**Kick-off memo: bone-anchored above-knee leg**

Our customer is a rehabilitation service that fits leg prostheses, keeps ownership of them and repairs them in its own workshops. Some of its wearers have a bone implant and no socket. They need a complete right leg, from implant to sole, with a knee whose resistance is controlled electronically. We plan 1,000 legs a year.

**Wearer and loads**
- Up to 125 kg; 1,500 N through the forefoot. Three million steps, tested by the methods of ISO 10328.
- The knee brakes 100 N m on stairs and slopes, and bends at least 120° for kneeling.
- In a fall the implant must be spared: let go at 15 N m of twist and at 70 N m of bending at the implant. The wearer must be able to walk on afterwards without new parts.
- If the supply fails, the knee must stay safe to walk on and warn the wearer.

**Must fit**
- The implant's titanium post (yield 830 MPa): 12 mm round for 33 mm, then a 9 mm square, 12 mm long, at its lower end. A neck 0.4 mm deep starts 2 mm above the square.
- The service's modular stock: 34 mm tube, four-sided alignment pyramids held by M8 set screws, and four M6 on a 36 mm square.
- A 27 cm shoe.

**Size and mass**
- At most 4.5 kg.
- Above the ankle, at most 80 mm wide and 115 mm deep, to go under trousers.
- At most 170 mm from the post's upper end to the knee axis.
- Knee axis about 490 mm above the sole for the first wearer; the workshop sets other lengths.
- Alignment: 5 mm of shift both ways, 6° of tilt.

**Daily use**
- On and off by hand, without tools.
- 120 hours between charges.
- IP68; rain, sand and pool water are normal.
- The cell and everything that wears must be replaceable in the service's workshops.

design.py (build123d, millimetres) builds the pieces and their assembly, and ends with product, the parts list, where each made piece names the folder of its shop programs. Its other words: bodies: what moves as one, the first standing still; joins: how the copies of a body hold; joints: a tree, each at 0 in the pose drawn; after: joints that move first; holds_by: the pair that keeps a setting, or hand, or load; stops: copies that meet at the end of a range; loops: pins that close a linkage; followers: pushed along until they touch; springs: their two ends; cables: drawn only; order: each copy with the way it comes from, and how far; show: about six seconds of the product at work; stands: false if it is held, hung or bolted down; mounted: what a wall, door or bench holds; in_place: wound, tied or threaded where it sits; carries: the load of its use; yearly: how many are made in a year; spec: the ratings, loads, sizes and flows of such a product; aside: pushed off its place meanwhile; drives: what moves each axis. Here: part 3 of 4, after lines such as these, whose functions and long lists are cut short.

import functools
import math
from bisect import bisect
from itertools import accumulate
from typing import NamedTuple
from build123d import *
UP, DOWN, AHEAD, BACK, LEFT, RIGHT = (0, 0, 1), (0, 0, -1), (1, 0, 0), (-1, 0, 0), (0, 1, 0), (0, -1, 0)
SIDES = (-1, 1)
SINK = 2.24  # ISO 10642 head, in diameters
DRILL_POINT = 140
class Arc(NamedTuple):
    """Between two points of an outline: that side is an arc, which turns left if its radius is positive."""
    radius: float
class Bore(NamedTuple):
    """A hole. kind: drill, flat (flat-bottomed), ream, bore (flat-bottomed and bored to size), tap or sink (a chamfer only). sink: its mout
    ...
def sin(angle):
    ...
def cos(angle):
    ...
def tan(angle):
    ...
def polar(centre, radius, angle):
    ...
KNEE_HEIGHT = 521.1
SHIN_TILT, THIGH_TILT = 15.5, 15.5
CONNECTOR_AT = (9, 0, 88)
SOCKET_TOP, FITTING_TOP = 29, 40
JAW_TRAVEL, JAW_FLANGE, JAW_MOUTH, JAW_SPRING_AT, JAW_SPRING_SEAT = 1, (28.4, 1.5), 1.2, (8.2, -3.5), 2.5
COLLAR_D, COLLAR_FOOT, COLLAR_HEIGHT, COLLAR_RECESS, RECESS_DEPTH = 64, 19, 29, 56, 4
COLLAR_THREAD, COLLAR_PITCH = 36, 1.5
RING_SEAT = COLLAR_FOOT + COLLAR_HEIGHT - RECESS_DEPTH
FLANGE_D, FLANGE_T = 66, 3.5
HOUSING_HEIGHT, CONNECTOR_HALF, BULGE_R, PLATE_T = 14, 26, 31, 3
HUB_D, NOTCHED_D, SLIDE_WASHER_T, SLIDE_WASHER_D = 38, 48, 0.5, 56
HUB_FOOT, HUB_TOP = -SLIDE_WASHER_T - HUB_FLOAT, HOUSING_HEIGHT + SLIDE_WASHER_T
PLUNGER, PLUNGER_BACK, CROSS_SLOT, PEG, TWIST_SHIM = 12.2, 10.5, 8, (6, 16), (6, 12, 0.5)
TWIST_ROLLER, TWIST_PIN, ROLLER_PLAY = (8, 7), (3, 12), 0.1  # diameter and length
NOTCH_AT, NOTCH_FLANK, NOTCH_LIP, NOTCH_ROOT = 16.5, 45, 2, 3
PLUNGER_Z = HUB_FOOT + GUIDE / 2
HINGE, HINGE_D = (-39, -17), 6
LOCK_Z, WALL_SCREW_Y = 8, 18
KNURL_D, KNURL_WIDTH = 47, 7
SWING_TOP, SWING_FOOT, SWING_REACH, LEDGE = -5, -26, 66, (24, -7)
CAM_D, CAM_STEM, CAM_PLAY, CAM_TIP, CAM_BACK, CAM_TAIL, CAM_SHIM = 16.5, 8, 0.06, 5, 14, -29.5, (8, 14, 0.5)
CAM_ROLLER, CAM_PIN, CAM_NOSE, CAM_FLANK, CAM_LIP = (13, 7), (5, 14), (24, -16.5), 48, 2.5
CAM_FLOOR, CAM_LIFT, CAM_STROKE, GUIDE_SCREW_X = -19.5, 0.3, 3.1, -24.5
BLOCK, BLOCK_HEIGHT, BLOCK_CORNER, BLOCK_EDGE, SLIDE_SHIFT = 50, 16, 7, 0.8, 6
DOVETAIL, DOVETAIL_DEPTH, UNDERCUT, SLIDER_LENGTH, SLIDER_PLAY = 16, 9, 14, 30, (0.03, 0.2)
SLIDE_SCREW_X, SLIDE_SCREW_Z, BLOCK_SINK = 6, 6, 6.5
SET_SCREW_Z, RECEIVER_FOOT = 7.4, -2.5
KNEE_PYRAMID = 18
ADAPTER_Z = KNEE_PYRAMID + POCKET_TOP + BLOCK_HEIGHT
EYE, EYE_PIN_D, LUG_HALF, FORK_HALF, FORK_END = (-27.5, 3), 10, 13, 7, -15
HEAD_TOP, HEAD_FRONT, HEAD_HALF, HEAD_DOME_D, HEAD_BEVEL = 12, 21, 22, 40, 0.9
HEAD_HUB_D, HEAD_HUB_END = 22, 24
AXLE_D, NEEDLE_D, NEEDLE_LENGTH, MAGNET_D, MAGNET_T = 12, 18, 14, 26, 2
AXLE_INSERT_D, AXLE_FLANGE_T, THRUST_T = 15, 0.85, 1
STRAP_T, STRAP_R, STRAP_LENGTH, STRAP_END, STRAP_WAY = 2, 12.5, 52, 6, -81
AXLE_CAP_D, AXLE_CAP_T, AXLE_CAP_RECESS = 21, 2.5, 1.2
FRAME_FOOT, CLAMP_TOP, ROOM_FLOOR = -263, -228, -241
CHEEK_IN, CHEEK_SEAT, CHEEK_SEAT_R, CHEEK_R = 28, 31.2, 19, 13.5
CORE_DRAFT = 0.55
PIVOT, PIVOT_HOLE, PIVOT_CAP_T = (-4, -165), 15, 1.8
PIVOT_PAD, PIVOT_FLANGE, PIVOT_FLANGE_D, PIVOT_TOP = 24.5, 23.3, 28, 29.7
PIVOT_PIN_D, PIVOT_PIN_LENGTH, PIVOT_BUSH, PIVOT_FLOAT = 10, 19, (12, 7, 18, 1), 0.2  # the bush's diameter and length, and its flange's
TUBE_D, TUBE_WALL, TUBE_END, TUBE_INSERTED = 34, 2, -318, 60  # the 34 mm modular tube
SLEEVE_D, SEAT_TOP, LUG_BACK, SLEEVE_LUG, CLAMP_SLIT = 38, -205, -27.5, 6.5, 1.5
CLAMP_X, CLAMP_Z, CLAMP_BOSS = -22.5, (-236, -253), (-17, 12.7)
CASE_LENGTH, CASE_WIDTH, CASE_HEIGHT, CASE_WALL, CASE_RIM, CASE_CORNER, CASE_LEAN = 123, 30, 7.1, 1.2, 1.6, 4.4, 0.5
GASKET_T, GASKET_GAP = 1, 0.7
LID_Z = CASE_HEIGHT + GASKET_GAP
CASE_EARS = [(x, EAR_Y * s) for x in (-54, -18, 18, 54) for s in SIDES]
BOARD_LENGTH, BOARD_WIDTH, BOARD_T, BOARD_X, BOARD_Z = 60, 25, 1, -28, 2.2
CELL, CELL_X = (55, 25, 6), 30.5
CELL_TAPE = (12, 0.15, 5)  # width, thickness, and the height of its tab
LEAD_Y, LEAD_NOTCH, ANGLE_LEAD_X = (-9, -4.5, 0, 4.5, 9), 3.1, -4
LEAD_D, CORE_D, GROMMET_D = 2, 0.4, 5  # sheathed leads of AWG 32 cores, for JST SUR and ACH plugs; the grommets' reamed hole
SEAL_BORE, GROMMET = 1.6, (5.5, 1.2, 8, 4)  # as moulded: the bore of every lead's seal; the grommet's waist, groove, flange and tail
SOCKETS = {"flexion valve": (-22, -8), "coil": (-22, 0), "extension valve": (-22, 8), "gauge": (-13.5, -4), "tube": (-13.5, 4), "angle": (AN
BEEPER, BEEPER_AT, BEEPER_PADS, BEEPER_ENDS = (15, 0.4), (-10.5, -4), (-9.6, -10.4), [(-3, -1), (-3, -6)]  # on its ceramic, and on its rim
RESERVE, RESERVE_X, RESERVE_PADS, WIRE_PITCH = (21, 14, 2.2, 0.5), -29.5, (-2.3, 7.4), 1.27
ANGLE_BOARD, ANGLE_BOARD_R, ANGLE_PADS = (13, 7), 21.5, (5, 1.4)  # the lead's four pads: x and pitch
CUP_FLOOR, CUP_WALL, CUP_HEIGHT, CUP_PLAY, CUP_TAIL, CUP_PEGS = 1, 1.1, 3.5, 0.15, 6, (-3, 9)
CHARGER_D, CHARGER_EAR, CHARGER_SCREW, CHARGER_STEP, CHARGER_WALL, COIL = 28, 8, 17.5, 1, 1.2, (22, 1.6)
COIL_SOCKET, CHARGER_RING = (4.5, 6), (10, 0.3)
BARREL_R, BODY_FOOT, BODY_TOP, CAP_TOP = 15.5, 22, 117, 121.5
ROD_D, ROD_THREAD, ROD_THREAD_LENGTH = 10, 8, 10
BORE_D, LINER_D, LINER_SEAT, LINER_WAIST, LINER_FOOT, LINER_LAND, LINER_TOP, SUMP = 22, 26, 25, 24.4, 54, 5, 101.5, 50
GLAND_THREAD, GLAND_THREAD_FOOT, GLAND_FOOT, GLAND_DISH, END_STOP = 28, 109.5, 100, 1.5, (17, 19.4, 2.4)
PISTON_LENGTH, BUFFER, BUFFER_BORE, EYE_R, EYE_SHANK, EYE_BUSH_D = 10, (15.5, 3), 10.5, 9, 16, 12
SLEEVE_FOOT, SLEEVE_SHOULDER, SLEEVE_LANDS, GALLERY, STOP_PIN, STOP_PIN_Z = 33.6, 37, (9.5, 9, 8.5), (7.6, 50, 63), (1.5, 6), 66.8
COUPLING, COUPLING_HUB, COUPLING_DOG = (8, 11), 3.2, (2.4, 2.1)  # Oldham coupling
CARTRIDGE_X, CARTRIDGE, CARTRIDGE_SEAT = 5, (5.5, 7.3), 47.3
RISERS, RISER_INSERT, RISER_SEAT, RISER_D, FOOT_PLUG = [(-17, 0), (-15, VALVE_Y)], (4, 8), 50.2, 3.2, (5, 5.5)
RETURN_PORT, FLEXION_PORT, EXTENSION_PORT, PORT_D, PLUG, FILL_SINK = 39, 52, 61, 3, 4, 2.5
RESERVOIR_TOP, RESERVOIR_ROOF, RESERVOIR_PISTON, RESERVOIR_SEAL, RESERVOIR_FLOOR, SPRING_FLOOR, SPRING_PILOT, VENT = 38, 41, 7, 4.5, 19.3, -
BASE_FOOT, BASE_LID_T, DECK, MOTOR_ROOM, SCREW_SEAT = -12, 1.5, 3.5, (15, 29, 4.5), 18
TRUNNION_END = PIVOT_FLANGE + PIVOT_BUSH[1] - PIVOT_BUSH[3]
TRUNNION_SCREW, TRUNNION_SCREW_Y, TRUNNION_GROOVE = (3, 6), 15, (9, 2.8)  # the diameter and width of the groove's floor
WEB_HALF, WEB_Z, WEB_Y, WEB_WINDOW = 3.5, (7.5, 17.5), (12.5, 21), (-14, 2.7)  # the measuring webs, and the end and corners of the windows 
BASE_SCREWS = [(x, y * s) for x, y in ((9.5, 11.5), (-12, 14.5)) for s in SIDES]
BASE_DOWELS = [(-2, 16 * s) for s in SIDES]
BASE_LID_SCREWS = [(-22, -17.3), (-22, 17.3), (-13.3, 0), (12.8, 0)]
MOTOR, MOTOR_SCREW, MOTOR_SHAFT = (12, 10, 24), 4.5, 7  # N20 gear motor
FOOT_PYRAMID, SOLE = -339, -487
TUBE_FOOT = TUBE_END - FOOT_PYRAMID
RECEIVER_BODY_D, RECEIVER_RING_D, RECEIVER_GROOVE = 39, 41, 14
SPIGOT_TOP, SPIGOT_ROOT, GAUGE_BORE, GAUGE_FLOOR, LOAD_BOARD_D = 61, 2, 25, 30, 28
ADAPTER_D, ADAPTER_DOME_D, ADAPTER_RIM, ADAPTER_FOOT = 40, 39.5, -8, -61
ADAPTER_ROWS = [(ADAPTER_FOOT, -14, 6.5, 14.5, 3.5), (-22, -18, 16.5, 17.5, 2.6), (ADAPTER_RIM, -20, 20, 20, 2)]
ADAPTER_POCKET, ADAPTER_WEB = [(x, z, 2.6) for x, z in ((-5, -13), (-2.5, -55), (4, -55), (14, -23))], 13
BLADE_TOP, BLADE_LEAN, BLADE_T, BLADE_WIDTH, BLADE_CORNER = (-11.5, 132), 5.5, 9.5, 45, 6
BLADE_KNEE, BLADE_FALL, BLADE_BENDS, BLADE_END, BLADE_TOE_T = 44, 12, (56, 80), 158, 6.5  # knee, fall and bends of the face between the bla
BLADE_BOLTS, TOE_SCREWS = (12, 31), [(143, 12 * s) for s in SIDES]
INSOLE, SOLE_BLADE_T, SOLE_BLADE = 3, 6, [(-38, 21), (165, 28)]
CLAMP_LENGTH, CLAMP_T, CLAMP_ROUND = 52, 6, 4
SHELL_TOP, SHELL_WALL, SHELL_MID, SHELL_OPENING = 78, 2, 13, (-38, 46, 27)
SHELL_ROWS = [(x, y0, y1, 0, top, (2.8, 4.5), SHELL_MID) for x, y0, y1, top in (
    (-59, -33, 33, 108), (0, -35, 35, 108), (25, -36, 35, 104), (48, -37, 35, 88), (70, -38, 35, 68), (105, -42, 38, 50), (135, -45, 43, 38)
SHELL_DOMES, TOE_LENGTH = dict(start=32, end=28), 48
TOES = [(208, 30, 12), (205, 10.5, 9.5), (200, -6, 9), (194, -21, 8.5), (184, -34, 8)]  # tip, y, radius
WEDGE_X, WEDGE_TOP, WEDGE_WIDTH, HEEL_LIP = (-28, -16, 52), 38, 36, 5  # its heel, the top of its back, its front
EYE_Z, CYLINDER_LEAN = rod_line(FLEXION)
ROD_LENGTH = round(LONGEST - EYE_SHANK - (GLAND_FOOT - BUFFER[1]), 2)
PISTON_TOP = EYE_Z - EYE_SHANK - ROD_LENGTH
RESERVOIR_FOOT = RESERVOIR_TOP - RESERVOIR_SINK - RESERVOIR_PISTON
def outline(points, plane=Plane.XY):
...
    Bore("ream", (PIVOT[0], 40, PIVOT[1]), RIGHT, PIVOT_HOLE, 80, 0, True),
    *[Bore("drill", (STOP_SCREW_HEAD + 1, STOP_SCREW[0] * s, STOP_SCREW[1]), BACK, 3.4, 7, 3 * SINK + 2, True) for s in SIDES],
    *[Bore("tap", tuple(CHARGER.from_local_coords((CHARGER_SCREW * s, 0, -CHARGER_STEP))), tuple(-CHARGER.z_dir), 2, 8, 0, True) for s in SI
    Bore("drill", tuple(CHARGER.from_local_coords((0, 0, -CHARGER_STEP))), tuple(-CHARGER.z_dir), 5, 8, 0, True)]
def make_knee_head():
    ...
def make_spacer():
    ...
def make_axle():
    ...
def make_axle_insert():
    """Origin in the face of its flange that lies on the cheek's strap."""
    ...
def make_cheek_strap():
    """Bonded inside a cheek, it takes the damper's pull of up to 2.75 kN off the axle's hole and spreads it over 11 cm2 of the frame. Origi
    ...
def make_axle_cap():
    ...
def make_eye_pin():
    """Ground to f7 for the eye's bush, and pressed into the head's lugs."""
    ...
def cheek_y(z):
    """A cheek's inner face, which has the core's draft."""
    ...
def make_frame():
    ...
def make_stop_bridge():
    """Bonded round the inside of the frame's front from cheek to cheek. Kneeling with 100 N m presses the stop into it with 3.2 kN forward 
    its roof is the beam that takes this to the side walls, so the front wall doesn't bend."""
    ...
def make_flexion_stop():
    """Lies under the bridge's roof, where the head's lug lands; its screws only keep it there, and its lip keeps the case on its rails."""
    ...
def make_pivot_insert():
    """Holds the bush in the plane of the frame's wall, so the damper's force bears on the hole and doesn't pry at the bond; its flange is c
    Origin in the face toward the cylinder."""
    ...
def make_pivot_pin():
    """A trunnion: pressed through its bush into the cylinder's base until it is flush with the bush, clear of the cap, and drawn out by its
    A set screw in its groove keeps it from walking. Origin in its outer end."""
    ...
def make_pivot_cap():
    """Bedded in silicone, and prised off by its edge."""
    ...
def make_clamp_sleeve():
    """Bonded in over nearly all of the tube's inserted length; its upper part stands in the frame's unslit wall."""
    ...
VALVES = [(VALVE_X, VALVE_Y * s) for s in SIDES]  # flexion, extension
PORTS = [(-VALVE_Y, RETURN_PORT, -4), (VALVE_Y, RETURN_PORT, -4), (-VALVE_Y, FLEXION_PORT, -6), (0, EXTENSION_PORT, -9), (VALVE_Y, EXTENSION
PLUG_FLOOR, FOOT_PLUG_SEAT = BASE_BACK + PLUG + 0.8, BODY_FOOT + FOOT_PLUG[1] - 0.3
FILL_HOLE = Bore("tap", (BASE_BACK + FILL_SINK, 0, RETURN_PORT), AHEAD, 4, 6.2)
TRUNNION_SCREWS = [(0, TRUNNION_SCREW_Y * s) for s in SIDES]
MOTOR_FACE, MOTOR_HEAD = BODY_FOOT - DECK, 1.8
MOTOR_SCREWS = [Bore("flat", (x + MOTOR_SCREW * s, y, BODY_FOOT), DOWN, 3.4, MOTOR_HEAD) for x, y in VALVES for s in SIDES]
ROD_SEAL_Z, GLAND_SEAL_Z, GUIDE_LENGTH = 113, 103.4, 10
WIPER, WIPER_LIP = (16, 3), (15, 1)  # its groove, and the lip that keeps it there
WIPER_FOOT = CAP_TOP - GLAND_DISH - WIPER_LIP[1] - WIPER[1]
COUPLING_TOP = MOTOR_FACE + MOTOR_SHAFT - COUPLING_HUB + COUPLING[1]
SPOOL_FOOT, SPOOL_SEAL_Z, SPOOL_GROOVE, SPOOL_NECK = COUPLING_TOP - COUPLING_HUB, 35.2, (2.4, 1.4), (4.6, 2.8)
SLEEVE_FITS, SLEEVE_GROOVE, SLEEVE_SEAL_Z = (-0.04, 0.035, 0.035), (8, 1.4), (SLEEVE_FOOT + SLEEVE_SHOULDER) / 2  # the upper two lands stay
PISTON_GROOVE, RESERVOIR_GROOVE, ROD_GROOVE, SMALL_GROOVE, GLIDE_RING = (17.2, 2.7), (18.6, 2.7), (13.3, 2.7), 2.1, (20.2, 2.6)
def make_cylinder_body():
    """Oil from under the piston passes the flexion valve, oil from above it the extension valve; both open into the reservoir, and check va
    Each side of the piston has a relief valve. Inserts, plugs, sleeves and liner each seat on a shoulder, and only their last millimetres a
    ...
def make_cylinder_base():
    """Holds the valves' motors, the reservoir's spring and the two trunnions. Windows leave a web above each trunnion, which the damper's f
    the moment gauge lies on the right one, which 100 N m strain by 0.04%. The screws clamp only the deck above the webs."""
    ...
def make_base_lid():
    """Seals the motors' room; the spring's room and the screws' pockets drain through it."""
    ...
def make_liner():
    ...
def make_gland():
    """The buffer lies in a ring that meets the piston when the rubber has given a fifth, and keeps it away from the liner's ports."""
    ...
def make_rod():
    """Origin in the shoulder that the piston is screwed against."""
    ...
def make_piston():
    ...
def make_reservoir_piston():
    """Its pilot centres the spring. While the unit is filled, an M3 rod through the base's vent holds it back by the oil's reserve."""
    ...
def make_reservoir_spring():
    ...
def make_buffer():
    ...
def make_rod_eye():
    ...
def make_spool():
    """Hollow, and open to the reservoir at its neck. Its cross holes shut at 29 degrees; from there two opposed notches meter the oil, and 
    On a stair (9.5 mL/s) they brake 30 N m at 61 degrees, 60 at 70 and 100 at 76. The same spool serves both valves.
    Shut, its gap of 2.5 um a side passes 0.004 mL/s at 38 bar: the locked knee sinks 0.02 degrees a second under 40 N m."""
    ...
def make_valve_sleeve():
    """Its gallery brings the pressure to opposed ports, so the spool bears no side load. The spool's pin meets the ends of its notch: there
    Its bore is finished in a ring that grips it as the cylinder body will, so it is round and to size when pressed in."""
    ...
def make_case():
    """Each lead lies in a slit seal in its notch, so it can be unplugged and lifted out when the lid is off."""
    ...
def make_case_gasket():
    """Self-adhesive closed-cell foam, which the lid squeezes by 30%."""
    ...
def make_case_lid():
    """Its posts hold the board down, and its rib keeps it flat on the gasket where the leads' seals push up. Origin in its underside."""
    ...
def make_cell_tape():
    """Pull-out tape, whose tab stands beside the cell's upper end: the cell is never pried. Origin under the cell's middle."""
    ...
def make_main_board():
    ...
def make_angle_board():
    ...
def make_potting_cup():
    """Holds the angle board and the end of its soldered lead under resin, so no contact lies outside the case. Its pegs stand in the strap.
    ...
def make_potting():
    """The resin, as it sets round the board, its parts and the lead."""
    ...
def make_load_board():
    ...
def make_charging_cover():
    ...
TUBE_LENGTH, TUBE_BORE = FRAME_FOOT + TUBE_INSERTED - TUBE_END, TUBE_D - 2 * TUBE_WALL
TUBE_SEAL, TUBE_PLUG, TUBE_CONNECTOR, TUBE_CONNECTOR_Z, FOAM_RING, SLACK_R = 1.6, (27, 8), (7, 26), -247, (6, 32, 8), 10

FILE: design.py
BLADE = Plane((BLADE_TOP[0], 0, BLADE_TOP[1]), x_dir=(sin(BLADE_LEAN), 0, -cos(BLADE_LEAN)), z_dir=(-cos(BLADE_LEAN), 0, -sin(BLADE_LEAN)))  # x down the blades, z back
ADAPTER_LIFT = FOOT_PYRAMID - SOLE
SOLE_TOP = INSOLE + SOLE_BLADE_T
ADAPTER_HOLES = [Bore("tap", tuple(BLADE.from_local_coords((x, 0, 0)) - Vector(0, 0, ADAPTER_LIFT)), tuple(-BLADE.z_dir), 8, 13, 8.6) for x in BLADE_BOLTS]
CLAMP_HOLES = [Bore("drill", (x, 0, CLAMP_T), DOWN, 9, CLAMP_T, 8 * SINK, True) for x in BLADE_BOLTS]
SOLE_BLADE_HOLES = [Bore("drill", (x, y, 0), UP, 5.5, SOLE_BLADE_T, 5 * SINK, True) for x, y in TOE_SCREWS]
TUBE_DRAIN = Bore("drill", (0, TUBE_D / 2, SPIGOT_TOP + TUBE_PLUG[1] + BASE_LID_T + 1.5 - TUBE_FOOT), RIGHT, 3, TUBE_WALL + 0.5, 0, True)  # lets water off the plug


def make_tube():
    with BuildPart() as tube:
        spin(ring(TUBE_BORE, TUBE_D, 0, TUBE_LENGTH))
        drill([TUBE_DRAIN])
    return tube.part


def make_tube_plug():
    """Seals the load board's room, so that the tube above it can be cut to length; the lead leaves through a grommet."""
    r, (hollow, length) = TUBE_BORE / 2 - 0.1, TUBE_PLUG
    with BuildPart() as plug:
        spin([(hollow / 2, 0), (hollow / 2, -length), (r - 0.4, -length), (r, 0.4 - length), (r, BASE_LID_T - 0.5), (r - 0.5, BASE_LID_T), (GROMMET_D / 2, BASE_LID_T), (GROMMET_D / 2, 0)])
    return plug.part


def make_foam_ring():
    """Keeps the lead's connector from rattling in the tube."""
    with BuildPart() as foam:
        spin(ring(*FOAM_RING[:2], 0, FOAM_RING[2]))
    return foam.part


def tube_receiver_blank():
    low, bead, spigot, shoulder = RECEIVER_BODY_D / 2, RECEIVER_RING_D / 2, TUBE_BORE / 2 - 0.05, TUBE_FOOT - TUBE_SEAL
    with BuildPart() as blank:
        spin([*dome_seat(), (low - 0.4, RECEIVER_FOOT), (low, RECEIVER_FOOT + 0.4), (low, 9), (bead, 10.5), *groove(RECEIVER_RING_D, RECEIVER_RING_D - 1.2, RECEIVER_GROOVE, 1), (bead, shoulder, 3),
              (spigot, shoulder, SPIGOT_ROOT), (spigot, SPIGOT_TOP - 0.4), (spigot - 0.4, SPIGOT_TOP), (LOAD_BOARD_D / 2, SPIGOT_TOP), (LOAD_BOARD_D / 2, SPIGOT_TOP - 2), (GAUGE_BORE / 2, SPIGOT_TOP - 2),
              (GAUGE_BORE / 2, GAUGE_FLOOR, 1), (0, GAUGE_FLOOR)])
    return blank.part


def make_tube_receiver():
    """Its spigot is solid at the root, which alone carries the ankle's 215 N m; the strain gauges lie in its bore above, where the bonded tube shares the load.
    Origin in the base of the pyramid that it holds."""
    with BuildPart() as receiver:
        add(tube_receiver_blank())
        pyramid_pocket()
        drill(set_screw_holes())
    return receiver.part


def blade_x(z, layer=0):
    """The front of the upright part of a blade, at a height above the sole."""
    return BLADE_TOP[0] + (BLADE_TOP[1] - z) * tan(BLADE_LEAN) - layer * BLADE_T / cos(BLADE_LEAN)


def blade_line(layer):
    """Top, knee, ball and tip of a face of the blades: 0 is the front one's front, 1 the face between them, 2 the rear one's back."""
    knee, level = (blade_x(BLADE_KNEE, 1), BLADE_KNEE), SOLE_TOP + BLADE_TOE_T
    ball = (knee[0] + (BLADE_KNEE - level) / tan(BLADE_FALL), level)
    root, toe, bend = (layer - 1) * BLADE_T, (layer - 1) * BLADE_TOE_T, 90 - BLADE_LEAN - BLADE_FALL
    return [polar(BLADE_TOP, layer * BLADE_T, 180 + BLADE_LEAN), polar(knee, root / cos(bend / 2), 180 + BLADE_LEAN + bend / 2),
            polar(ball, toe / cos(BLADE_FALL / 2), 270 - BLADE_FALL / 2), (BLADE_END, level - toe)]


def blade_face(layer):
    top, knee, ball, tip = blade_line(layer)
    return [top, (*knee, BLADE_BENDS[0] + (layer - 1) * BLADE_T), (*ball, BLADE_BENDS[1]), tip]

def blade_holes(layer):
    """The sole blade is screwed to the rear blade only, so the front one slides on it as they bend."""
    return [*[Bore("ream", tuple(BLADE.from_local_coords((x, 0, layer * BLADE_T))), tuple(BLADE.z_dir), 8.5, BLADE_T, 0, True) for x in BLADE_BOLTS],
            *[Bore("tap", (x, y, blade_line(layer)[-1][1]), DOWN, 5, BLADE_TOE_T, 0, True) for x, y in TOE_SCREWS if layer]]


def make_blade(layer):
    """Thickest where it leaves the adapter, and tapered as the moment falls: 1500 N at the toe make 175 MPa there, and about 205 in the bend."""
    with BuildPart() as blade:
        across(blade_face(layer) + blade_face(layer + 1)[::-1], -BLADE_WIDTH / 2, BLADE_WIDTH / 2)
        ends = blade.edges().filter_by(lambda e: min(abs(e.length - BLADE_T), abs(e.length - BLADE_TOE_T)) < 1e-6)
        fillet(ends, BLADE_CORNER)
        drill(blade_holes(layer))
    return blade.part


def make_front_blade():
    return make_blade(0)


def make_rear_blade():
    return make_blade(1)


def sole_plan(play):
    (heel, narrow), (toe, wide) = SOLE_BLADE
    return mirrored([(toe + play, wide + play, 20 + play), (heel - play, narrow + play, 19 + play)])


def make_sole_blade():
    with BuildPart() as blade:
        upward(sole_plan(0), 0, SOLE_BLADE_T)
        drill(SOLE_BLADE_HOLES)
    return blade.part


def make_blade_clamp():
    with BuildPart() as clamp:
        upward(oblong(0, CLAMP_LENGTH, -BLADE_WIDTH / 2, BLADE_WIDTH / 2, BLADE_CORNER), 0, CLAMP_T)
        fillet(clamp.edges().group_by(Axis.Z)[-1], CLAMP_ROUND)
        drill(CLAMP_HOLES)
    return clamp.part


def adapter_cone():
    with BuildPart() as cone:
        add(faceted(ADAPTER_ROWS))
        pyramid(0, ADAPTER_DOME_D, ADAPTER_RIM)
    return cone.part


def make_foot_adapter():
    """Origin in the base of its pyramid."""
    back = lambda z: (blade_x(z + ADAPTER_LIFT), z)
    with BuildPart() as adapter:
        add(adapter_cone())
        across([back(ADAPTER_FOOT - 1), back(1), (-ADAPTER_D, 1), (-ADAPTER_D, ADAPTER_FOOT - 1)], -ADAPTER_D, ADAPTER_D, Mode.SUBTRACT)
        for s in SIDES:
            across(ADAPTER_POCKET, *sorted((ADAPTER_WEB * s, ADAPTER_D * s)), Mode.SUBTRACT)
        drill(ADAPTER_HOLES)
    return adapter.part


def make_heel_wedge():
    """Foam between the sole blade and the rear blade's bend, which props the sole blade right under the heel."""
    heel, x0, x1 = WEDGE_X
    with BuildPart() as wedge:
        across([(heel, SOLE_TOP), (x1, SOLE_TOP), (x1, WEDGE_TOP), (x0, WEDGE_TOP)], -WEDGE_WIDTH / 2, WEDGE_WIDTH / 2)
        across(blade_face(2) + [(BLADE_END, BLADE_TOP[1])], -BLADE_WIDTH, BLADE_WIDTH, Mode.SUBTRACT)
    return wedge.part


@functools.cache
def shell_skin():
    with BuildPart() as skin:
        add(body(SHELL_ROWS, **SHELL_DOMES))
        for tip, y, r in TOES:
            toe = [(0, 0), (r * 0.85, 0), (r, TOE_LENGTH - r), Arc(r), (0, TOE_LENGTH)]
            add(Solid.revolve(outline(toe, Plane.XZ), 360, Axis.Z).moved(Plane((tip - TOE_LENGTH, y, SHELL_MID), x_dir=DOWN, z_dir=AHEAD).location))
        upward(oblong(-100, 100, -60, 60), SHELL_TOP, 2 * SHELL_TOP, Mode.SUBTRACT)
        fillet(skin.faces().filter_by(Plane.XY).sort_by(Axis.Z)[-1].edges(), 4)
    return skin.part


@functools.cache
def shell_room():
    back, front, half = SHELL_OPENING
    with BuildPart() as room:
        add(body(SHELL_ROWS, SHELL_WALL, **SHELL_DOMES))
        upward(oblong(-100, 250, -60, 60), INSOLE, SHELL_TOP - SHELL_WALL, Mode.INTERSECT)
        upward(oblong(-100, SOLE_BLADE[0][0] + HEEL_LIP, -60, 60), INSOLE, SOLE_TOP + 3, Mode.SUBTRACT)
        upward(oblong(SOLE_BLADE[1][0] - HEEL_LIP, 250, -60, 60), INSOLE, SOLE_TOP + 3, Mode.SUBTRACT)
        upward(sole_plan(0.1), INSOLE, SOLE_TOP + 0.1)
        extrude(Face(STANDING * section(*standing([(SHELL_TOP - 14, back, front, half, 2.7)])[0], 0)), 35, dir=UP)
    return room.part


def make_foot_shell():
    with BuildPart() as shell:
        add(shell_skin())
        add(shell_room(), mode=Mode.SUBTRACT)
    return shell.part


# ---- Bought parts
GRIP = 0.02  # by which bushes, plugs and cartridges are larger than their holes


def make_screw(standard, d, length):
    """Origin under the head, or in the outer face of a countersunk or headless screw, shank toward -z."""
    r, tip = d / 2, min(0.12 * d, 0.6)
    if standard == "ISO4762":
        big = {1.6: 3, 2.5: 4.5, 4: 7, 5: 8.5, 6: 10}[d] / 2
        top, head = d, [(r, 0), (big, 0), (big, 0.9 * d), (big - 0.1 * d, d)]
    elif standard == "ISO10642":
        top, head = 0, [(r, r - d * SINK / 2), (d * SINK / 2, 0)]
    elif standard == "ISO7380":
        top, head = 0.55 * d, [(r, 0), (0.875 * d, 0), (0.875 * d, 0.08 * d), Arc(0.8 * d), (0.4 * d, 0.55 * d)]
    elif standard == "TAPPING":
        big = 0.95 * d
        top, head = 0.8 * d, [(r, 0), (big, 0), (big, 0.33 * d), Arc(0.8 * d), (0.6 * d, 0.8 * d)]
    else:
        top, head = 0, [(r, 0)]
    key = {"ISO4762": 0.8, "ISO4026": 0.5}.get(standard, 0.63) * d
    with BuildPart() as screw:
        spin([(0, -length), (r - tip, -length), (r, tip - length), *head, (0, top)])
        upward(hexagon(key), top - 0.45 * d, top, Mode.SUBTRACT)
    return screw.part


def make_bush(inner, outer, length, edge=0):
    """Also pins, washers, plugs and cartridges."""
    with BuildPart() as bush:
        spin(ring(inner, outer, 0, length, edge))
    return bush.part


def make_flanged_bush():
    """Origin under its flange."""
    outer, length, flange_d, flange = PIVOT_BUSH
    with BuildPart() as bush:
        spin(ring(PIVOT_PIN_D + 0.02, outer + GRIP, 0, length - flange))
        spin(ring(PIVOT_PIN_D + 0.02, flange_d, -flange, 0))
    return bush.part


def make_insert(d, length, way):
    """A valve insert or plug, whose nose seats on the cone of its stepped hole. Origin at the reamed depth."""
    r, nose = (d + GRIP) / 2, d / 2 - 0.12
    tip = 0.8 + (d / 2 - 0.1 - way / 2) / tan(DRILL_POINT / 2)
    with BuildPart() as insert:
        spin([(0, 0.8 - length), (r, 0.8 - length), (r, -0.2), (nose, -0.05), (nose, 0.8), (way / 2, tip), (0, tip)])
    return insert.part


def make_wiper():
    (d, height), (lip, more) = WIPER, WIPER_LIP
    with BuildPart() as wiper:
        spin([(ROD_D / 2, 0), (d / 2 + 0.1, 0), (d / 2 + 0.1, height), (lip / 2 - 0.2, height), (lip / 2 - 0.2, height + more), (ROD_D / 2, height + more + 0.5)])
    return wiper.part


HUB_HOLE = Bore("flat", (0, COUPLING[0] / 2, COUPLING_HUB / 2), RIGHT, 2, COUPLING[0] / 2 - 1)


def make_coupling_hub():
    r, (wide, high) = COUPLING[0] / 2, COUPLING_DOG
    with BuildPart() as hub:
        spin(ring(3, 2 * r, 0, COUPLING_HUB + high))
        for s in SIDES:
            upward(oblong(-r, r, *sorted((wide / 2 * s, r * s))), COUPLING_HUB, COUPLING_HUB + high, Mode.SUBTRACT)
        drill([HUB_HOLE])
    return hub.part


def make_coupling_disc():
    r, length, (wide, high) = COUPLING[0] / 2, COUPLING[1] - 2 * COUPLING_HUB, COUPLING_DOG
    with BuildPart() as disc:
        spin(ring(0, 2 * r, 0, length))
        upward(oblong(-r, r, -wide / 2, wide / 2), 0, high, Mode.SUBTRACT)
        upward(oblong(-wide / 2, wide / 2, -r, r), length - high, length, Mode.SUBTRACT)
    return disc.part


def make_lead_seal():
    """Origin on its lead, in the middle of the case's wall."""
    half, wall = LEAD_NOTCH / 2, CASE_RIM / 2 + 0.1
    face = lambda side, floor: [(-side, half), (-side, -floor, 1), (side, -floor, 1), (side, half)]
    with BuildPart() as seal:
        lengthwise(face(half + 0.15, half + 0.1), -wall, wall)
        for s in SIDES:
            lengthwise(face(half + 0.5, half + 0.5), *sorted((wall * s, (wall + 0.6) * s)))
        drill([Bore("drill", (-2, 0, 0), AHEAD, SEAL_BORE, 4, 0, True)])
    return seal.part


def make_coil():
    """Its socket stands in the frame's hole. Origin in its outer face."""
    (d, thick), (socket, long) = COIL, COIL_SOCKET
    with BuildPart() as coil:
        spin([(0, 0), (0, -thick - long), (socket / 2, -thick - long), (socket / 2, -thick), (d / 2, -thick), (d / 2, 0)])
    return coil.part


def make_grommet():
    """As moulded: lead and hole squeeze its wall from 1.95 to 1.5, and the sheet spreads its groove by 0.3. The tail takes the lead's bending. Origin in the sheet's outer face."""
    waist, width, flange, tail = GROMMET
    r, top = SEAL_BORE / 2, BASE_LID_T + 1
    with BuildPart() as grommet:
        spin([(r, -tail), (r + 0.6, -tail), (GROMMET_D / 2, -1), (flange / 2, -1), *groove(flange, waist, BASE_LID_T / 2, width), (flange / 2 - 1, top), (r, top)])
    return grommet.part


def make_o_ring(bore, cord):
    with BuildPart() as seal:
        Torus((bore + cord) / 2, cord / 2)
    return seal.part


def make_disc_springs(outer, inner, count, length):
    """Disc springs stacked against each other, as fitted."""
    rim = [(outer / 2 - 0.5 * (k % 2), length * k / count) for k in range(count + 1)]
    with BuildPart() as stack:
        spin([(inner / 2, 0), *rim, (inner / 2, length)])
    return stack.part


def make_block(length, width, height, corner):
    """A cell, a capacitor or a gauge, standing on z = 0."""
    with BuildPart() as block:
        upward(oblong(-length / 2, length / 2, -width / 2, width / 2, corner), 0, height)
    return block.part


ENCODER = 4
MOTOR_HOLES = [Bore("flat", (MOTOR_SCREW * s, 0, 0), DOWN, 1.6, 2.5) for s in SIDES]


def make_motor_case():
    wide, flat, length = MOTOR
    with BuildPart() as motor:
        upward(oblong(-wide / 2, wide / 2, -flat / 2, flat / 2), -9, 0)
        with BuildSketch(Plane.XY.offset(-9)):
            Circle(wide / 2)
            Rectangle(wide, flat, mode=Mode.INTERSECT)
        extrude(amount=9 - length)
        upward(oblong(-wide / 2, wide / 2, -flat / 2, flat / 2, 1), -length - ENCODER, -length)
        spin(ring(0, 4, 0, 0.7))
        drill([*MOTOR_HOLES, Bore("flat", (0, 0, 0.7), DOWN, 3, 6.7)])
    return motor.part


def make_motor_shaft():
    with BuildPart() as shaft:
        spin(ring(0, 2.98, -6, MOTOR_SHAFT))
        upward(oblong(-2, 2, 1, 2), 2, MOTOR_SHAFT, Mode.SUBTRACT)
    return shaft.part


def make_tube_gauge():
    r = GAUGE_BORE / 2
    with BuildPart() as gauge:
        revolve(outline(oblong(r - 0.3, r, 0, 9), Plane.XZ.rotated((0, 0, -15))), Axis.Z, 30)
    return gauge.part


# ---- The links as they stand
SHIN = Pos(0, 0, KNEE_HEIGHT) * Rot(0, SHIN_TILT, 0)
THIGH = Pos(0, 0, KNEE_HEIGHT) * Rot(0, -THIGH_TILT, 0)
CONNECTOR = THIGH * Pos(CONNECTOR_AT)
CYLINDER = SHIN * Pos(PIVOT[0], 0, PIVOT[1]) * Rot(0, CYLINDER_LEAN, 0)
ANKLE, FOOT = SHIN * Pos(0, 0, FOOT_PYRAMID), SHIN * Pos(0, 0, SOLE)
RECEIVER = THIGH * Pos(0, 0, KNEE_PYRAMID)
BLOCKS = [THIGH * Pos(SLIDE_SHIFT, 0, ADAPTER_Z), THIGH * Plane((0, 0, ADAPTER_Z), x_dir=LEFT, z_dir=DOWN).location]
MOTORS = [CYLINDER * Pos(x, y, MOTOR_FACE) for x, y in VALVES]
IN_CASE, ON_CALF = SHIN * CASE.location, SHIN * CHARGER.location
VALVE_AXES = [CYLINDER * Pos(x, y) for x, y in VALVES]
HUBS = [axis * place for axis in VALVE_AXES for place in (Pos(0, 0, COUPLING_TOP - COUPLING[1]), Plane((0, 0, COUPLING_TOP), x_dir=LEFT, z_dir=DOWN).location)]
STRAPS = [SHIN * Pos(0, cheek_y(0) * s, 0) * Rot(-CORE_DRAFT * s, 0, 0) * Plane((0, 0, 0), x_dir=(cos(STRAP_WAY), 0, sin(STRAP_WAY)), z_dir=(0, -s, 0)).location for s in SIDES]
ANGLE_SENSOR = STRAPS[1] * Pos(ANGLE_BOARD_R, 0, STRAP_T)
LEAD_Z = CASE_HEIGHT - LEAD_NOTCH / 2
LEAD_SEALS = [*[IN_CASE * Pos((CASE_RIM - CASE_LENGTH) / 2, y, LEAD_Z) for y in LEAD_Y], IN_CASE * Pos(ANGLE_LEAD_X, (CASE_WIDTH - CASE_RIM) / 2, LEAD_Z) * Rot(0, 0, 90)]
COLLET = [CONNECTOR * Pos(0, 0, RING_SEAT) * Rot(0, 0, 90 * k) for k in range(4)]
PLUNGERS = [CONNECTOR * Pos(0, 0, PLUNGER_Z) * Rot(0, 0, angle) for angle in (180, 0)]
TWIST_STACK, CAM_STACK = PLUNGER_BACK - TWIST_SHIM[2], CAM_FLOOR + CAM_SHIM[2]
CAM = CONNECTOR * Plane((CAM_NOSE[0], 0, CAM_NOSE[1]), x_dir=DOWN, z_dir=AHEAD).location
on_cam_axis = lambda x: CONNECTOR * aim((x, 0, CAM_NOSE[1]), AHEAD)
LOAD_SENSOR, TUBE_ROOF = ANKLE * Pos(0, 0, SPIGOT_TOP - 2), ANKLE * Pos(0, 0, SPIGOT_TOP + TUBE_PLUG[1])
GAUGE_Z, WEB_MIDDLE = GAUGE_FLOOR + 5, sum(WEB_Z) / 2
MOMENT_GAUGE, THERMISTOR, THERMISTOR_Y = (8, 6, 0.3, 0.5), (4, 2, 1.2, 0.5), 1
SLIDE_SCREW_SUNK = (BLOCK - DOVETAIL) / 2 + SLIDER_PLAY[0] - (SLIDE_SCREW_Z + 1.9) * tan(UNDERCUT) - 12


if __name__ == "__main__":
    sunk_m3, sunk_m4, plunger, washer, block = make_screw("ISO10642", 3, 8), make_screw("ISO10642", 4, 12), make_plunger(), make_slide_washer(), make_slide_block()
    wall_screw, slide_screw, pyramid_screw = make_screw("ISO10642", 4, 16), make_screw("ISO4026", 5, 12), make_screw("ISO4026", 8, 14)
    upper_bolt, lower_bolt, ankle_screw = make_screw("ISO4762", 6, 20), make_screw("ISO4762", 6, 16), make_screw("ISO4026", 8, 12)
    needles, thrust = make_bush(AXLE_D, NEEDLE_D, NEEDLE_LENGTH, 0.4), make_bush(AXLE_D + 0.2, HEAD_HUB_D, THRUST_T)
    axle_insert, axle_cap, axle_screw = make_axle_insert(), make_axle_cap(), make_screw("ISO7380", 6, 12)
    pivot_insert, pivot_pin, pivot_cap, pivot_bush = make_pivot_insert(), make_pivot_pin(), make_pivot_cap(), make_flanged_bush()
    lid_screw, base_lid_screw, trunnion_screw = make_screw("TAPPING", 2.2, 6), make_screw("ISO4762", 2.5, 6), make_screw("ISO4026", *TRUNNION_SCREW)
    stop_screw, clamp_screw, cover_screw = make_screw("ISO10642", 3, 14), make_screw("ISO4762", 5, 14), make_screw("ISO10642", 2, 6)
    plug, dowel, base_screw = make_bush(0, PLUG + GRIP, PLUG, 0.3), make_bush(0, 3, 8, 0.3), make_screw("ISO4762", 4, 12)
    motor, shaft, motor_screw, spool = make_motor_case(), make_motor_shaft(), make_screw("ISO4762", 1.6, 4), make_spool()
    spool_screw, spool_seal, stop_pin = make_screw("ISO4026", 2, 2.5), make_o_ring(2.4, 1), make_bush(0.9, STOP_PIN[0] + GRIP, STOP_PIN[1], 0.1)
    valve_sleeve, sleeve_seal = make_valve_sleeve(), make_o_ring(SLEEVE_GROOVE[0], 1)
    hub, coupling_disc, foot_plug, strap, lead_seal = make_coupling_hub(), make_coupling_disc(), make_insert(*FOOT_PLUG, RISER_INSERT[0]), make_cheek_strap(), make_lead_seal()
    jaw_spring, twist_roller, twist_pin, twist_shim = make_jaw_spring(), make_twist_roller(), make_bush(0, *TWIST_PIN, 0.3), make_bush(*TWIST_SHIM)
    jaw, gauge, grommet, blade_bolt, toe_screw = make_jaw(), make_tube_gauge(), make_grommet(), make_screw("ISO10642", 8, 35), make_screw("ISO10642", 5, 12)
    assembly = Compound(children=[
        CONNECTOR * Pos(0, 0, SOCKET_TOP) * make_post(),  # Implant post-1
        *[place * jaw for place in COLLET],  # Jaw
        *[place * seat(JAW_HOLES[0], JAW_SPRING_SEAT) * jaw_spring for place in COLLET],  # Jaw spring
        CONNECTOR * Pos(0, 0, RING_SEAT) * make_pressure_ring(),  # Pressure ring-1
        *[CONNECTOR * Pos(0, 0, RING_SEAT) * seat(h) * sunk_m3 for h in PRESSURE_RING_HOLES],  # Ring screw
        CONNECTOR * Pos(0, 0, COLLAR_FOOT) * make_collar(),  # Collar-1
        CONNECTOR * make_fitting(),  # Fitting-1
        *[place * plunger for place in PLUNGERS],  # Plunger
        *[place * Pos(0, NOTCH_AT) * twist_roller for place in PLUNGERS],  # Twist roller
        *[place * Pos(0, NOTCH_AT, -TWIST_PIN[1] / 2) * twist_pin for place in PLUNGERS],  # Twist pin
        *[CONNECTOR * place * twist_shim for place in sideways(TWIST_STACK, (0, PLUNGER_Z))],  # Twist shim
        CONNECTOR * aim((0, -TWIST_STACK, PLUNGER_Z), LEFT) * make_disc_springs(12, 6.2, 24, 2 * TWIST_STACK),  # Twist springs-1
        CONNECTOR * aim((0, -PEG[1] / 2, PLUNGER_Z), LEFT) * make_bush(0, *PEG, 0.5),  # Spring peg-1
        CONNECTOR * make_notched_ring(),  # Notched ring-1
        *[CONNECTOR * Pos(0, 0, z) * washer for z in (-SLIDE_WASHER_T, HOUSING_HEIGHT)],  # Slide washer
        CONNECTOR * Pos(0, 0, HUB_FOOT) * make_disc(),  # Retaining disc-1
        *[CONNECTOR * Pos(0, 0, HUB_FOOT) * seat(h) * sunk_m4 for h in DISC_HOLES],  # Disc screw
        CONNECTOR * make_housing(),  # Housing-1
        CONNECTOR * make_cam_wall(),  # Cam wall-1
        *[CONNECTOR * seat(h) * wall_screw for h in WALL_HOLES[:2]],  # Wall screw
        CONNECTOR * aim((KNURL_D / 2 + 16, 0, LOCK_Z), AHEAD) * make_screw("ISO4026", 6, 16),  # Front lock screw-1
        CONNECTOR * aim((-KNURL_D / 2 - 10, 0, LOCK_Z), BACK) * make_screw("ISO4026", 6, 10),  # Rear lock screw-1
        CONNECTOR * make_right_plate(),  # Right side plate-1
        CONNECTOR * make_left_plate(),  # Left side plate-1
        *[CONNECTOR * seat(h) * sunk_m3 for s in SIDES for h in side_plate_holes(s)[:3]],  # Plate screw
        CONNECTOR * aim((HINGE[0], -CONNECTOR_HALF, HINGE[1]), LEFT) * make_bush(0, HINGE_D, 2 * CONNECTOR_HALF, 0.6),  # Hinge pin-1
        CONNECTOR * make_swing_plate(),  # Swing plate-1
        CAM * make_cam(),  # Cam-1
        CAM * aim((0, 0, 0), LEFT) * make_cam_roller(),  # Cam roller-1
        CAM * aim((0, -CAM_PIN[1] / 2, 0), LEFT) * make_bush(0, *CAM_PIN, 0.4),  # Cam pin-1
        on_cam_axis(CAM_FLOOR) * make_bush(*CAM_SHIM),  # Cam shim-1
        on_cam_axis(CAM_STACK) * make_disc_springs(16, 8.2, 32, CAM_BACK - CAM_STACK),  # Cam springs-1
        CONNECTOR * aim((GUIDE_SCREW_X, 0, SWING_FOOT), DOWN) * wall_screw,  # Guide screw-1
        *[place * block for place in BLOCKS],  # Slide block
        THIGH * Pos(0, 0, ADAPTER_Z) * make_slider(),  # Slider-1
        *[BLOCKS[0] * seat(h) * upper_bolt for h in BLOCK_HOLES[4:8]],  # Upper bolt
        *[BLOCKS[1] * seat(h) * lower_bolt for h in BLOCK_HOLES[4:8]],  # Lower bolt
        *[place * seat(h, SLIDE_SCREW_SUNK) * slide_screw for place in BLOCKS for h in BLOCK_HOLES[8:]],  # Slide screw
        RECEIVER * make_receiver(),  # Pyramid receiver-1
        *[RECEIVER * seat(h, SET_SCREW_START - 14) * pyramid_screw for h in set_screw_holes()],  # Pyramid screw
        THIGH * make_knee_head(),  # Knee head-1
        *[THIGH * place * needles for place in sideways(HEAD_HUB_END - NEEDLE_LENGTH)],  # Needle bearing
        THIGH * aim((0, 0, 0), LEFT) * make_spacer(),  # Bearing spacer-1
        THIGH * sideways(HEAD_HALF)[1] * make_bush(HEAD_HUB_D + 0.1, MAGNET_D, MAGNET_T),  # Ring magnet-1
        THIGH * aim((EYE[0], 0, EYE[1]), LEFT) * make_eye_pin(),  # Eye pin-1
        SHIN * make_frame(),  # Frame-1
        *[SHIN * place * thrust for place in sideways(HEAD_HUB_END + 0.05)],  # Thrust washer
        SHIN * aim((0, 0, 0), LEFT) * make_axle(),  # Axle-1
        *[place * strap for place in STRAPS],  # Cheek strap
        *[SHIN * place * axle_insert for place in sideways(CHEEK_IN - STRAP_T)],  # Axle insert
        *[SHIN * place * axle_cap for place in sideways(CHEEK_SEAT)],  # Axle cap
        *[SHIN * place * axle_screw for place in sideways(CHEEK_SEAT + AXLE_CAP_T - AXLE_CAP_RECESS)],  # Axle screw
        *[SHIN * place * pivot_insert for place in sideways(PIVOT_FLANGE, PIVOT)],  # Pivot insert
        *[SHIN * place * pivot_bush for place in sideways(PIVOT_FLANGE, PIVOT)],  # Pivot bush
        *[SHIN * place * pivot_pin for place in sideways(TRUNNION_END, PIVOT)],  # Pivot pin
        *[CYLINDER * aim((x, y, -TRUNNION_GROOVE[0] / 2 - TRUNNION_SCREW[1]), DOWN) * trunnion_screw for x, y in TRUNNION_SCREWS],  # Trunnion screw
        *[SHIN * place * pivot_cap for place in sideways(PIVOT_TOP, PIVOT)],  # Pivot cap
        SHIN * make_stop_bridge(),  # Stop bridge-1
        SHIN * make_flexion_stop(),  # Flexion stop-1
        *[SHIN * seat(h, 1) * stop_screw for h in FRAME_HOLES[2:4]],  # Stop screw
        SHIN * Pos(0, 0, FRAME_FOOT) * make_clamp_sleeve(),  # Clamp sleeve-1
        *[SHIN * aim((CLAMP_X, -SLEEVE_LUG, z), RIGHT) * clamp_screw for z in CLAMP_Z],  # Clamp screw

        CYLINDER * make_cylinder_body(),  # Cylinder body-1
        CYLINDER * Pos(0, 0, LINER_FOOT) * make_liner(),  # Liner-1
        CYLINDER * Pos(CARTRIDGE_X, 0, CARTRIDGE_SEAT) * make_insert(*CARTRIDGE, PORT_D),  # Lower check valve-1
        CYLINDER * Pos(-CARTRIDGE_X, 0, CARTRIDGE_SEAT) * make_insert(*CARTRIDGE, PORT_D),  # Relief valve-1
        CYLINDER * Pos(*RISERS[0], RISER_SEAT) * make_insert(*RISER_INSERT, RISER_D),  # Upper check valve-1
        CYLINDER * Pos(*RISERS[1], RISER_SEAT) * make_insert(*RISER_INSERT, RISER_D),  # Upper relief valve-1
        *[CYLINDER * aim((PLUG_FLOOR, y, z), BACK) * plug for y, z, _ in PORTS],  # Plug
        *[CYLINDER * Pos(x, y, FOOT_PLUG_SEAT) * foot_plug for x, y in RISERS],  # Foot plug
        CYLINDER * seat(FILL_HOLE) * make_bush(4.2, 7.9, 1),  # Fill washer-1
        CYLINDER * seat(FILL_HOLE, -1) * make_screw("ISO7380", 4, 6),  # Fill screw-1
        CYLINDER * make_gland(),  # Gland-1
        CYLINDER * Pos(0, 0, GLAND_SEAL_Z) * make_o_ring(23.5, 1.5),  # Gland seal-1
        CYLINDER * Pos(0, 0, ROD_SEAL_Z) * make_o_ring(ROD_D - 0.2, 2),  # Rod seal-1
        CYLINDER * Pos(0, 0, GLAND_FOOT) * make_bush(ROD_D, 12 + GRIP, GUIDE_LENGTH, 0.2),  # Guide bush-1
        CYLINDER * Pos(0, 0, WIPER_FOOT) * make_wiper(),  # Wiper-1
        CYLINDER * Pos(0, 0, GLAND_FOOT - BUFFER[1]) * make_buffer(),  # Extension buffer-1
        CYLINDER * Pos(0, 0, PISTON_TOP) * make_rod(),  # Piston rod-1
        CYLINDER * Pos(0, 0, PISTON_TOP - PISTON_LENGTH) * make_piston(),  # Piston-1
        CYLINDER * Pos(0, 0, PISTON_TOP - PISTON_LENGTH / 2) * make_o_ring(17, 1.8),  # Piston seal-1
        CYLINDER * Pos(0, 0, PISTON_TOP - (PISTON_LENGTH + GLIDE_RING[1]) / 2) * make_bush(GLIDE_RING[0], BORE_D, GLIDE_RING[1]),  # Glide ring-1
        CYLINDER * Pos(0, 0, RESERVOIR_FOOT + RESERVOIR_SEAL) * make_o_ring(18.5, 2),  # Reservoir seal-1
        CYLINDER * Pos(0, 0, EYE_Z) * make_rod_eye(),  # Rod eye-1
        CYLINDER * aim((0, -6, EYE_Z), LEFT) * make_bush(EYE_PIN_D + 0.02, EYE_BUSH_D + GRIP, 12, 0.2),  # Eye bush-1
        CYLINDER * Pos(0, 0, RESERVOIR_FOOT) * make_reservoir_piston(),  # Reservoir piston-1
        CYLINDER * Pos(0, 0, SPRING_FLOOR) * make_reservoir_spring(),  # Reservoir spring-1
        CYLINDER * make_cylinder_base(),  # Cylinder base-1
        *[CYLINDER * Pos(x, y, BODY_FOOT - 4) * dowel for x, y in BASE_DOWELS],  # Dowel
        CYLINDER * Pos(0, 0, BASE_FOOT - BASE_LID_T) * make_base_lid(),  # Base lid-1
        *[CYLINDER * Pos(x, y, BASE_FOOT - BASE_LID_T) * grommet for x, y in VALVES],  # Grommet
        *[CYLINDER * aim((x, y, SCREW_SEAT), DOWN) * base_screw for x, y in BASE_SCREWS],  # Base screw
        *[CYLINDER * aim((x, y, BASE_FOOT - BASE_LID_T), DOWN) * base_lid_screw for x, y in BASE_LID_SCREWS],  # Base lid screw
        *[place * motor for place in MOTORS],  # Valve motor
        *[place * shaft for place in MOTORS],  # Motor shaft
        *[CYLINDER * seat(h, MOTOR_HEAD) * motor_screw for h in MOTOR_SCREWS],  # Motor screw
        *[axis * valve_sleeve for axis in VALVE_AXES],  # Valve sleeve
        *[axis * Pos(0, 0, SLEEVE_SEAL_Z) * sleeve_seal for axis in VALVE_AXES],  # Sleeve seal
        *[axis * spool for axis in VALVE_AXES],  # Spool
        *[axis * aim((0, -2, STOP_PIN_Z), LEFT) * stop_pin for axis in VALVE_AXES],  # Stop pin
        *[axis * Pos(0, 0, SPOOL_SEAL_Z) * spool_seal for axis in VALVE_AXES],  # Spool seal
        *[place * hub for place in HUBS],  # Coupling hub
        *[place * Pos(0, 0, COUPLING_HUB) * coupling_disc for place in HUBS[::2]],  # Coupling disc
        *[place * seat(HUB_HOLE, 0.5) * spool_screw for place in HUBS],  # Spool screw
        CYLINDER * Plane((BARREL_R, THERMISTOR_Y, WEB_MIDDLE), x_dir=UP, z_dir=AHEAD).location * make_block(*THERMISTOR),  # Oil thermistor-1
        CYLINDER * Plane((0, -WEB_Y[1], WEB_MIDDLE), x_dir=UP, z_dir=RIGHT).location * make_block(*MOMENT_GAUGE),  # Moment gauge-1
        IN_CASE * make_case(),  # Case-1
        IN_CASE * Pos(0, 0, LID_Z - GASKET_T) * make_case_gasket(),  # Case gasket-1
        IN_CASE * Pos(0, 0, LID_Z) * make_case_lid(),  # Case lid-1
        *[IN_CASE * Pos(x, y, LID_Z + CASE_WALL) * lid_screw for x, y in CASE_EARS],  # Lid screw
        IN_CASE * Pos(BOARD_X, 0, BOARD_Z) * make_main_board(),  # Main board-1
        IN_CASE * Pos(CELL_X, 0, CASE_WALL) * make_cell_tape(),  # Cell tape-1
        IN_CASE * Pos(CELL_X, 0, CASE_WALL + CELL_TAPE[1]) * make_block(*CELL, 2),  # Cell-1
        *[place * lead_seal for place in LEAD_SEALS],  # Lead seal
        IN_CASE * Pos(*BEEPER_AT, LID_Z - BEEPER[1]) * make_bush(0, *BEEPER),  # Beeper-1
        IN_CASE * Pos(RESERVE_X, 0, LID_Z - RESERVE[2]) * make_block(*RESERVE),  # Reserve capacitor-1
        ANGLE_SENSOR * make_potting_cup(),  # Potting cup-1
        ANGLE_SENSOR * Pos(0, 0, CUP_FLOOR) * make_angle_board(),  # Angle board-1
        ANGLE_SENSOR * make_potting(),  # Potting-1
        ON_CALF * make_charging_cover(),  # Charging cover-1
        ON_CALF * Pos(0, 0, -CHARGER_WALL) * make_coil(),  # Charging coil-1
        *[SHIN * seat(h) * cover_screw for h in FRAME_HOLES[4:6]],  # Cover screw
        SHIN * Pos(0, 0, TUBE_END) * make_tube(),  # Tube-1
        TUBE_ROOF * make_tube_plug(),  # Tube plug-1
        TUBE_ROOF * aim((0, 0, BASE_LID_T), DOWN) * grommet,  # Grommet-3
        SHIN * Pos(0, 0, TUBE_CONNECTOR_Z) * make_bush(0, *TUBE_CONNECTOR, 1),  # Tube connector-1
        SHIN * Pos(0, 0, TUBE_CONNECTOR_Z + 2) * make_foam_ring(),  # Foam ring-1
        SHIN * Pos(0, 0, TUBE_END - TUBE_SEAL / 2) * make_o_ring(TUBE_BORE + 1, 2),  # Tube seal-1
        ANKLE * make_tube_receiver(),  # Tube receiver-1
        *[ANKLE * Pos(0, 0, GAUGE_Z) * Rot(0, 0, a) * gauge for a in (0, 180)],  # Tube gauge
        LOAD_SENSOR * make_load_board(),  # Load board-1
        ANKLE * seat(set_screw_holes()[0], SET_SCREW_START - 16) * make_screw("ISO4026", 8, 16),  # Front ankle screw-1
        *[ANKLE * seat(h, SET_SCREW_START - 12) * ankle_screw for h in set_screw_holes()[1:]],  # Ankle screw
        ANKLE * make_foot_adapter(),  # Foot adapter-1
        FOOT * make_front_blade(),  # Front blade-1
        FOOT * make_rear_blade(),  # Rear blade-1
        FOOT * BLADE.location * Pos(0, 0, 2 * BLADE_T) * make_blade_clamp(),  # Blade clamp-1
        *[FOOT * BLADE.location * Pos(0, 0, 2 * BLADE_T) * seat(h) * blade_bolt for h in CLAMP_HOLES],  # Blade bolt
        FOOT * Pos(0, 0, INSOLE) * make_sole_blade(),  # Sole blade-1
        *[FOOT * Pos(0, 0, INSOLE) * seat(h) * toe_screw for h in SOLE_BLADE_HOLES],  # Toe screw
        FOOT * make_heel_wedge(),  # Heel wedge-1
        FOOT * make_foot_shell(),  # Foot shell-1
    ])


def at(link, *point):
    return [round(v, 3) for v in (link * Pos(*point)).position]


def way(link, direction, length=1):
    return [round(v * length, 5) for v in (link * Pos(direction)).position - link.position]


def copies(name, first, last=None):
    """So many copies of a piece, or those from first to last."""
    return [f"{name}-{k}" for k in (range(first, last + 1) if last else range(1, first + 1))]


def one(*names):
    return [f"{name}-1" for name in names]


def put(what, link=None, direction=UP, travel=40):
    step = {"put": [what] if isinstance(what, str) else what}
    return step | {"from": way(link, direction), "travel": travel} if link else step


def moved_in(what, link, *moves):
    return {"put": [what], "path": [way(link, move) for move in moves]}


def both_sides(name, link, travel=25):
    return [put(f"{name}-{k}", link, (0, s, 0), travel) for k, s in zip((1, 2), SIDES)]


def set_screws(names, link):
    return [put(name, link, tuple(-Vector(hole.along)), 25) for name, hole in zip(names, set_screw_holes())]


def group(name, *steps):
    return {"group": name, "steps": list(steps)}


def lead(d, finish, *points):
    return {"d": d, "finish": finish, "through": [[link_name, at(link, *spot), way(link, tuple(Vector(heading).normalized()))] for link_name, link, spot, heading in points]}


def pair(d, *points):
    """Two cores side by side, across the leg."""
    return [lead(d, finish, *[(name, link, (x, y + 0.55 * d * s, z), heading) for name, link, (x, y, z), heading in points]) for s, finish in zip(SIDES, ("red rubber", "black rubber"))]


def out_of_case(socket, y):
    """From a socket of the main board through a notch in the case's lower end."""
    x, across_board = SOCKETS[socket]
    return [("shin", IN_CASE, (BOARD_X + x, across_board, LEAD_Z - 1.3), BACK), ("shin", IN_CASE, (2.5 - CASE_LENGTH / 2, y, LEAD_Z), BACK), ("shin", IN_CASE, (-1 - CASE_LENGTH / 2, y, LEAD_Z), BACK)]


def slack(top):
    """One turn of lead in the tube, which lets its plug be drawn out."""
    return [("shin", SHIN, (*polar((0, 0), SLACK_R, 90 * k), top - 2 * k), (-sin(90 * k), cos(90 * k), -0.6 if k in (0, 4) else -0.1)) for k in range(5)]


def made(material, finish, **more):
    return {"material": material, "finish": finish, **more}


def thread(male, d, pitch, z0, z1):
    return {"male": male, "d": d, "pitch": pitch, "from": [0, 0, z0], "to": [0, 0, z1]}


def bought(name, material, finish, grams, **more):
    return {"bought": name, "material": material, "finish": finish, "grams": grams, **more}


def screw(name, finish="stainless steel"):
    return {"bought": name, "material": "stainless steel 316", "finish": finish}


AL, HARD_AL, STAINLESS, HARD_STEEL = "aluminium 6061-T6", "aluminium 7075-T6", "stainless steel 316", "stainless steel 420"
TITANIUM = "titanium grade 5"  # Ti-6Al-4V
BLACK, GRAPHITE, CARBON, SILVER, POLISHED = "#25282a anodised", "#3a3d41 anodised", "#232826 plastic", "aluminium", "stainless steel"
GEAR_MOTOR = "gear motor N20 3 V 0.3 W 100:1 with micropower TMR encoder (10 uA)"
PIECES = {
    "Jaw": made(STAINLESS, POLISHED),
    "Jaw spring": made("stainless steel 304", POLISHED),
    "Pressure ring": made(STAINLESS, "blackened steel"),
    "Collar": made(AL, BLACK, threads=[thread(False, COLLAR_THREAD, COLLAR_PITCH, 0, COLLAR_THREAD_TOP)]),
    "Fitting": made(HARD_AL, GRAPHITE, threads=[thread(True, COLLAR_THREAD, COLLAR_PITCH, HUB_TOP + FLANGE_T + 4, FITTING_TOP)]),
    "Plunger": made("phosphor bronze", "bronze"),
    "Twist roller": made(HARD_STEEL, POLISHED),
    "Notched ring": made(HARD_STEEL, POLISHED),
    "Slide washer": made("phosphor bronze", "bronze"),
    "Retaining disc": made(HARD_AL, SILVER),
    "Housing": made(AL, GRAPHITE),
    "Cam wall": made(HARD_STEEL, "blackened steel"),
    "Right side plate": made(HARD_AL, SILVER),
    "Left side plate": made(HARD_AL, SILVER),
    "Swing plate": made(HARD_AL, SILVER),
    "Cam": made(HARD_STEEL, POLISHED),
    "Cam roller": made(HARD_STEEL, POLISHED),
    "Slide block": made(HARD_AL, SILVER),
    "Slider": made(TITANIUM, "titanium"),
    "Pyramid receiver": made(TITANIUM, POLISHED),
    "Knee head": made(HARD_AL, "nickel"),
    "Bearing spacer": made(AL, SILVER),
    "Eye pin": made(HARD_STEEL, SILVER),
    "Frame": made("PPS-GF40", CARBON),
    "Axle": made("bearing steel 100Cr6", "chrome"),
    "Axle insert": made(TITANIUM, "titanium"),
    "Cheek strap": made(TITANIUM, "titanium"),
    "Axle cap": made(AL, BLACK),
    "Pivot insert": made(HARD_AL, GRAPHITE),
    "Pivot pin": made(HARD_STEEL, POLISHED),
    "Pivot cap": made(AL, "#77726d anodised"),
    "Stop bridge": made(HARD_AL, BLACK),
    "Flexion stop": made("acetal (POM)", "#4a4c4b plastic"),
    "Clamp sleeve": made(HARD_AL, BLACK),
    "Cylinder body": made(HARD_AL, "#968a78 anodised", threads=[thread(False, GLAND_THREAD, 1, GLAND_THREAD_FOOT, BODY_TOP)]),
    "Liner": made(STAINLESS, POLISHED),
    "Gland": made(HARD_AL, GRAPHITE, threads=[thread(True, GLAND_THREAD, 1, GLAND_THREAD_FOOT, BODY_TOP - 2)]),
    "Extension buffer": made("rubber NBR", "black rubber"),  # 90 Shore A, like the O-rings in the oil
    "Piston rod": made(HARD_STEEL, "chrome", threads=[thread(True, ROD_THREAD, 1, -1.5, 0.2 - ROD_THREAD_LENGTH), thread(True, ROD_THREAD, 1, ROD_LENGTH + 1.5, ROD_LENGTH + ROD_THREAD_LENGTH - 0.2)]),
    "Piston": made("phosphor bronze", "bronze", threads=[thread(False, ROD_THREAD, 1, 0, PISTON_LENGTH)]),
    "Rod eye": made(TITANIUM, POLISHED, threads=[thread(False, ROD_THREAD, 1, -EYE_SHANK, -EYE_BUSH_D / 2)]),
    "Reservoir piston": made("phosphor bronze", "bronze"),
    "Reservoir spring": made("stainless steel 304", POLISHED),
    "Cylinder base": made(HARD_AL, "#968a78 anodised"),
    "Base lid": made("aluminium 5052-H32", SILVER),
    "Spool": made(HARD_STEEL, POLISHED),
    "Valve sleeve": made(HARD_STEEL, POLISHED),
    "Case": made("PC-ABS", "black plastic"),
    "Case gasket": made("foam", "dark grey foam"),  # silicone sponge
    "Case lid": made("PBT-GF30", "black plastic"),
    "Main board": made("FR4", "green plastic"),
    "Angle board": made("FR4", "green plastic"),
    "Potting cup": made("PC-ABS", "black plastic"),
    "Load board": made("FR4", "green plastic"),
    "Charging cover": made("PC-ABS", "#2b2d2e plastic"),
    "Tube": made(AL, "#8b8a7c anodised"),
    "Tube plug": made(AL, BLACK),
    "Foam ring": made("foam", "dark grey foam"),
    "Tube receiver": made(TITANIUM, POLISHED),
    "Foot adapter": made(TITANIUM, "titanium"),
    "Front blade": made(HARD_AL, "#232826 paint"),
    "Rear blade": made(HARD_AL, "#232826 paint"),
    "Sole blade": made(HARD_AL, "#232826 paint"),
    "Blade clamp": made(AL, BLACK),
    "Heel wedge": made("foam", "dark grey foam"),  # microcellular polyurethane
    "Foot shell": made("rubber", "#c98f6b rubber"),  # polyurethane elastomer
}
for name, piece in PIECES.items():
    piece["folder"] = name.lower().replace(" ", "_")
PIECES |= {
    "Implant post": bought("abutment of the bone implant, Ti-6Al-4V, 12 mm with a 9 mm square", "titanium Ti-6Al-4V", POLISHED, 20),
    "Ring screw": screw("ISO10642 M3x8"), "Plate screw": screw("ISO10642 M3x8"), "Disc screw": screw("ISO10642 M4x12"), "Wall screw": screw("ISO10642 M4x16"),
    "Front lock screw": screw("ISO4026 M6x16"), "Rear lock screw": screw("ISO4026 M6x10"), "Guide screw": screw("ISO10642 M4x16"),
    "Upper bolt": screw("ISO4762 M6x20"), "Lower bolt": screw("ISO4762 M6x16"), "Slide screw": screw("ISO4026 M5x12", "blackened steel"), "Pyramid screw": screw("ISO4026 M8x14"),
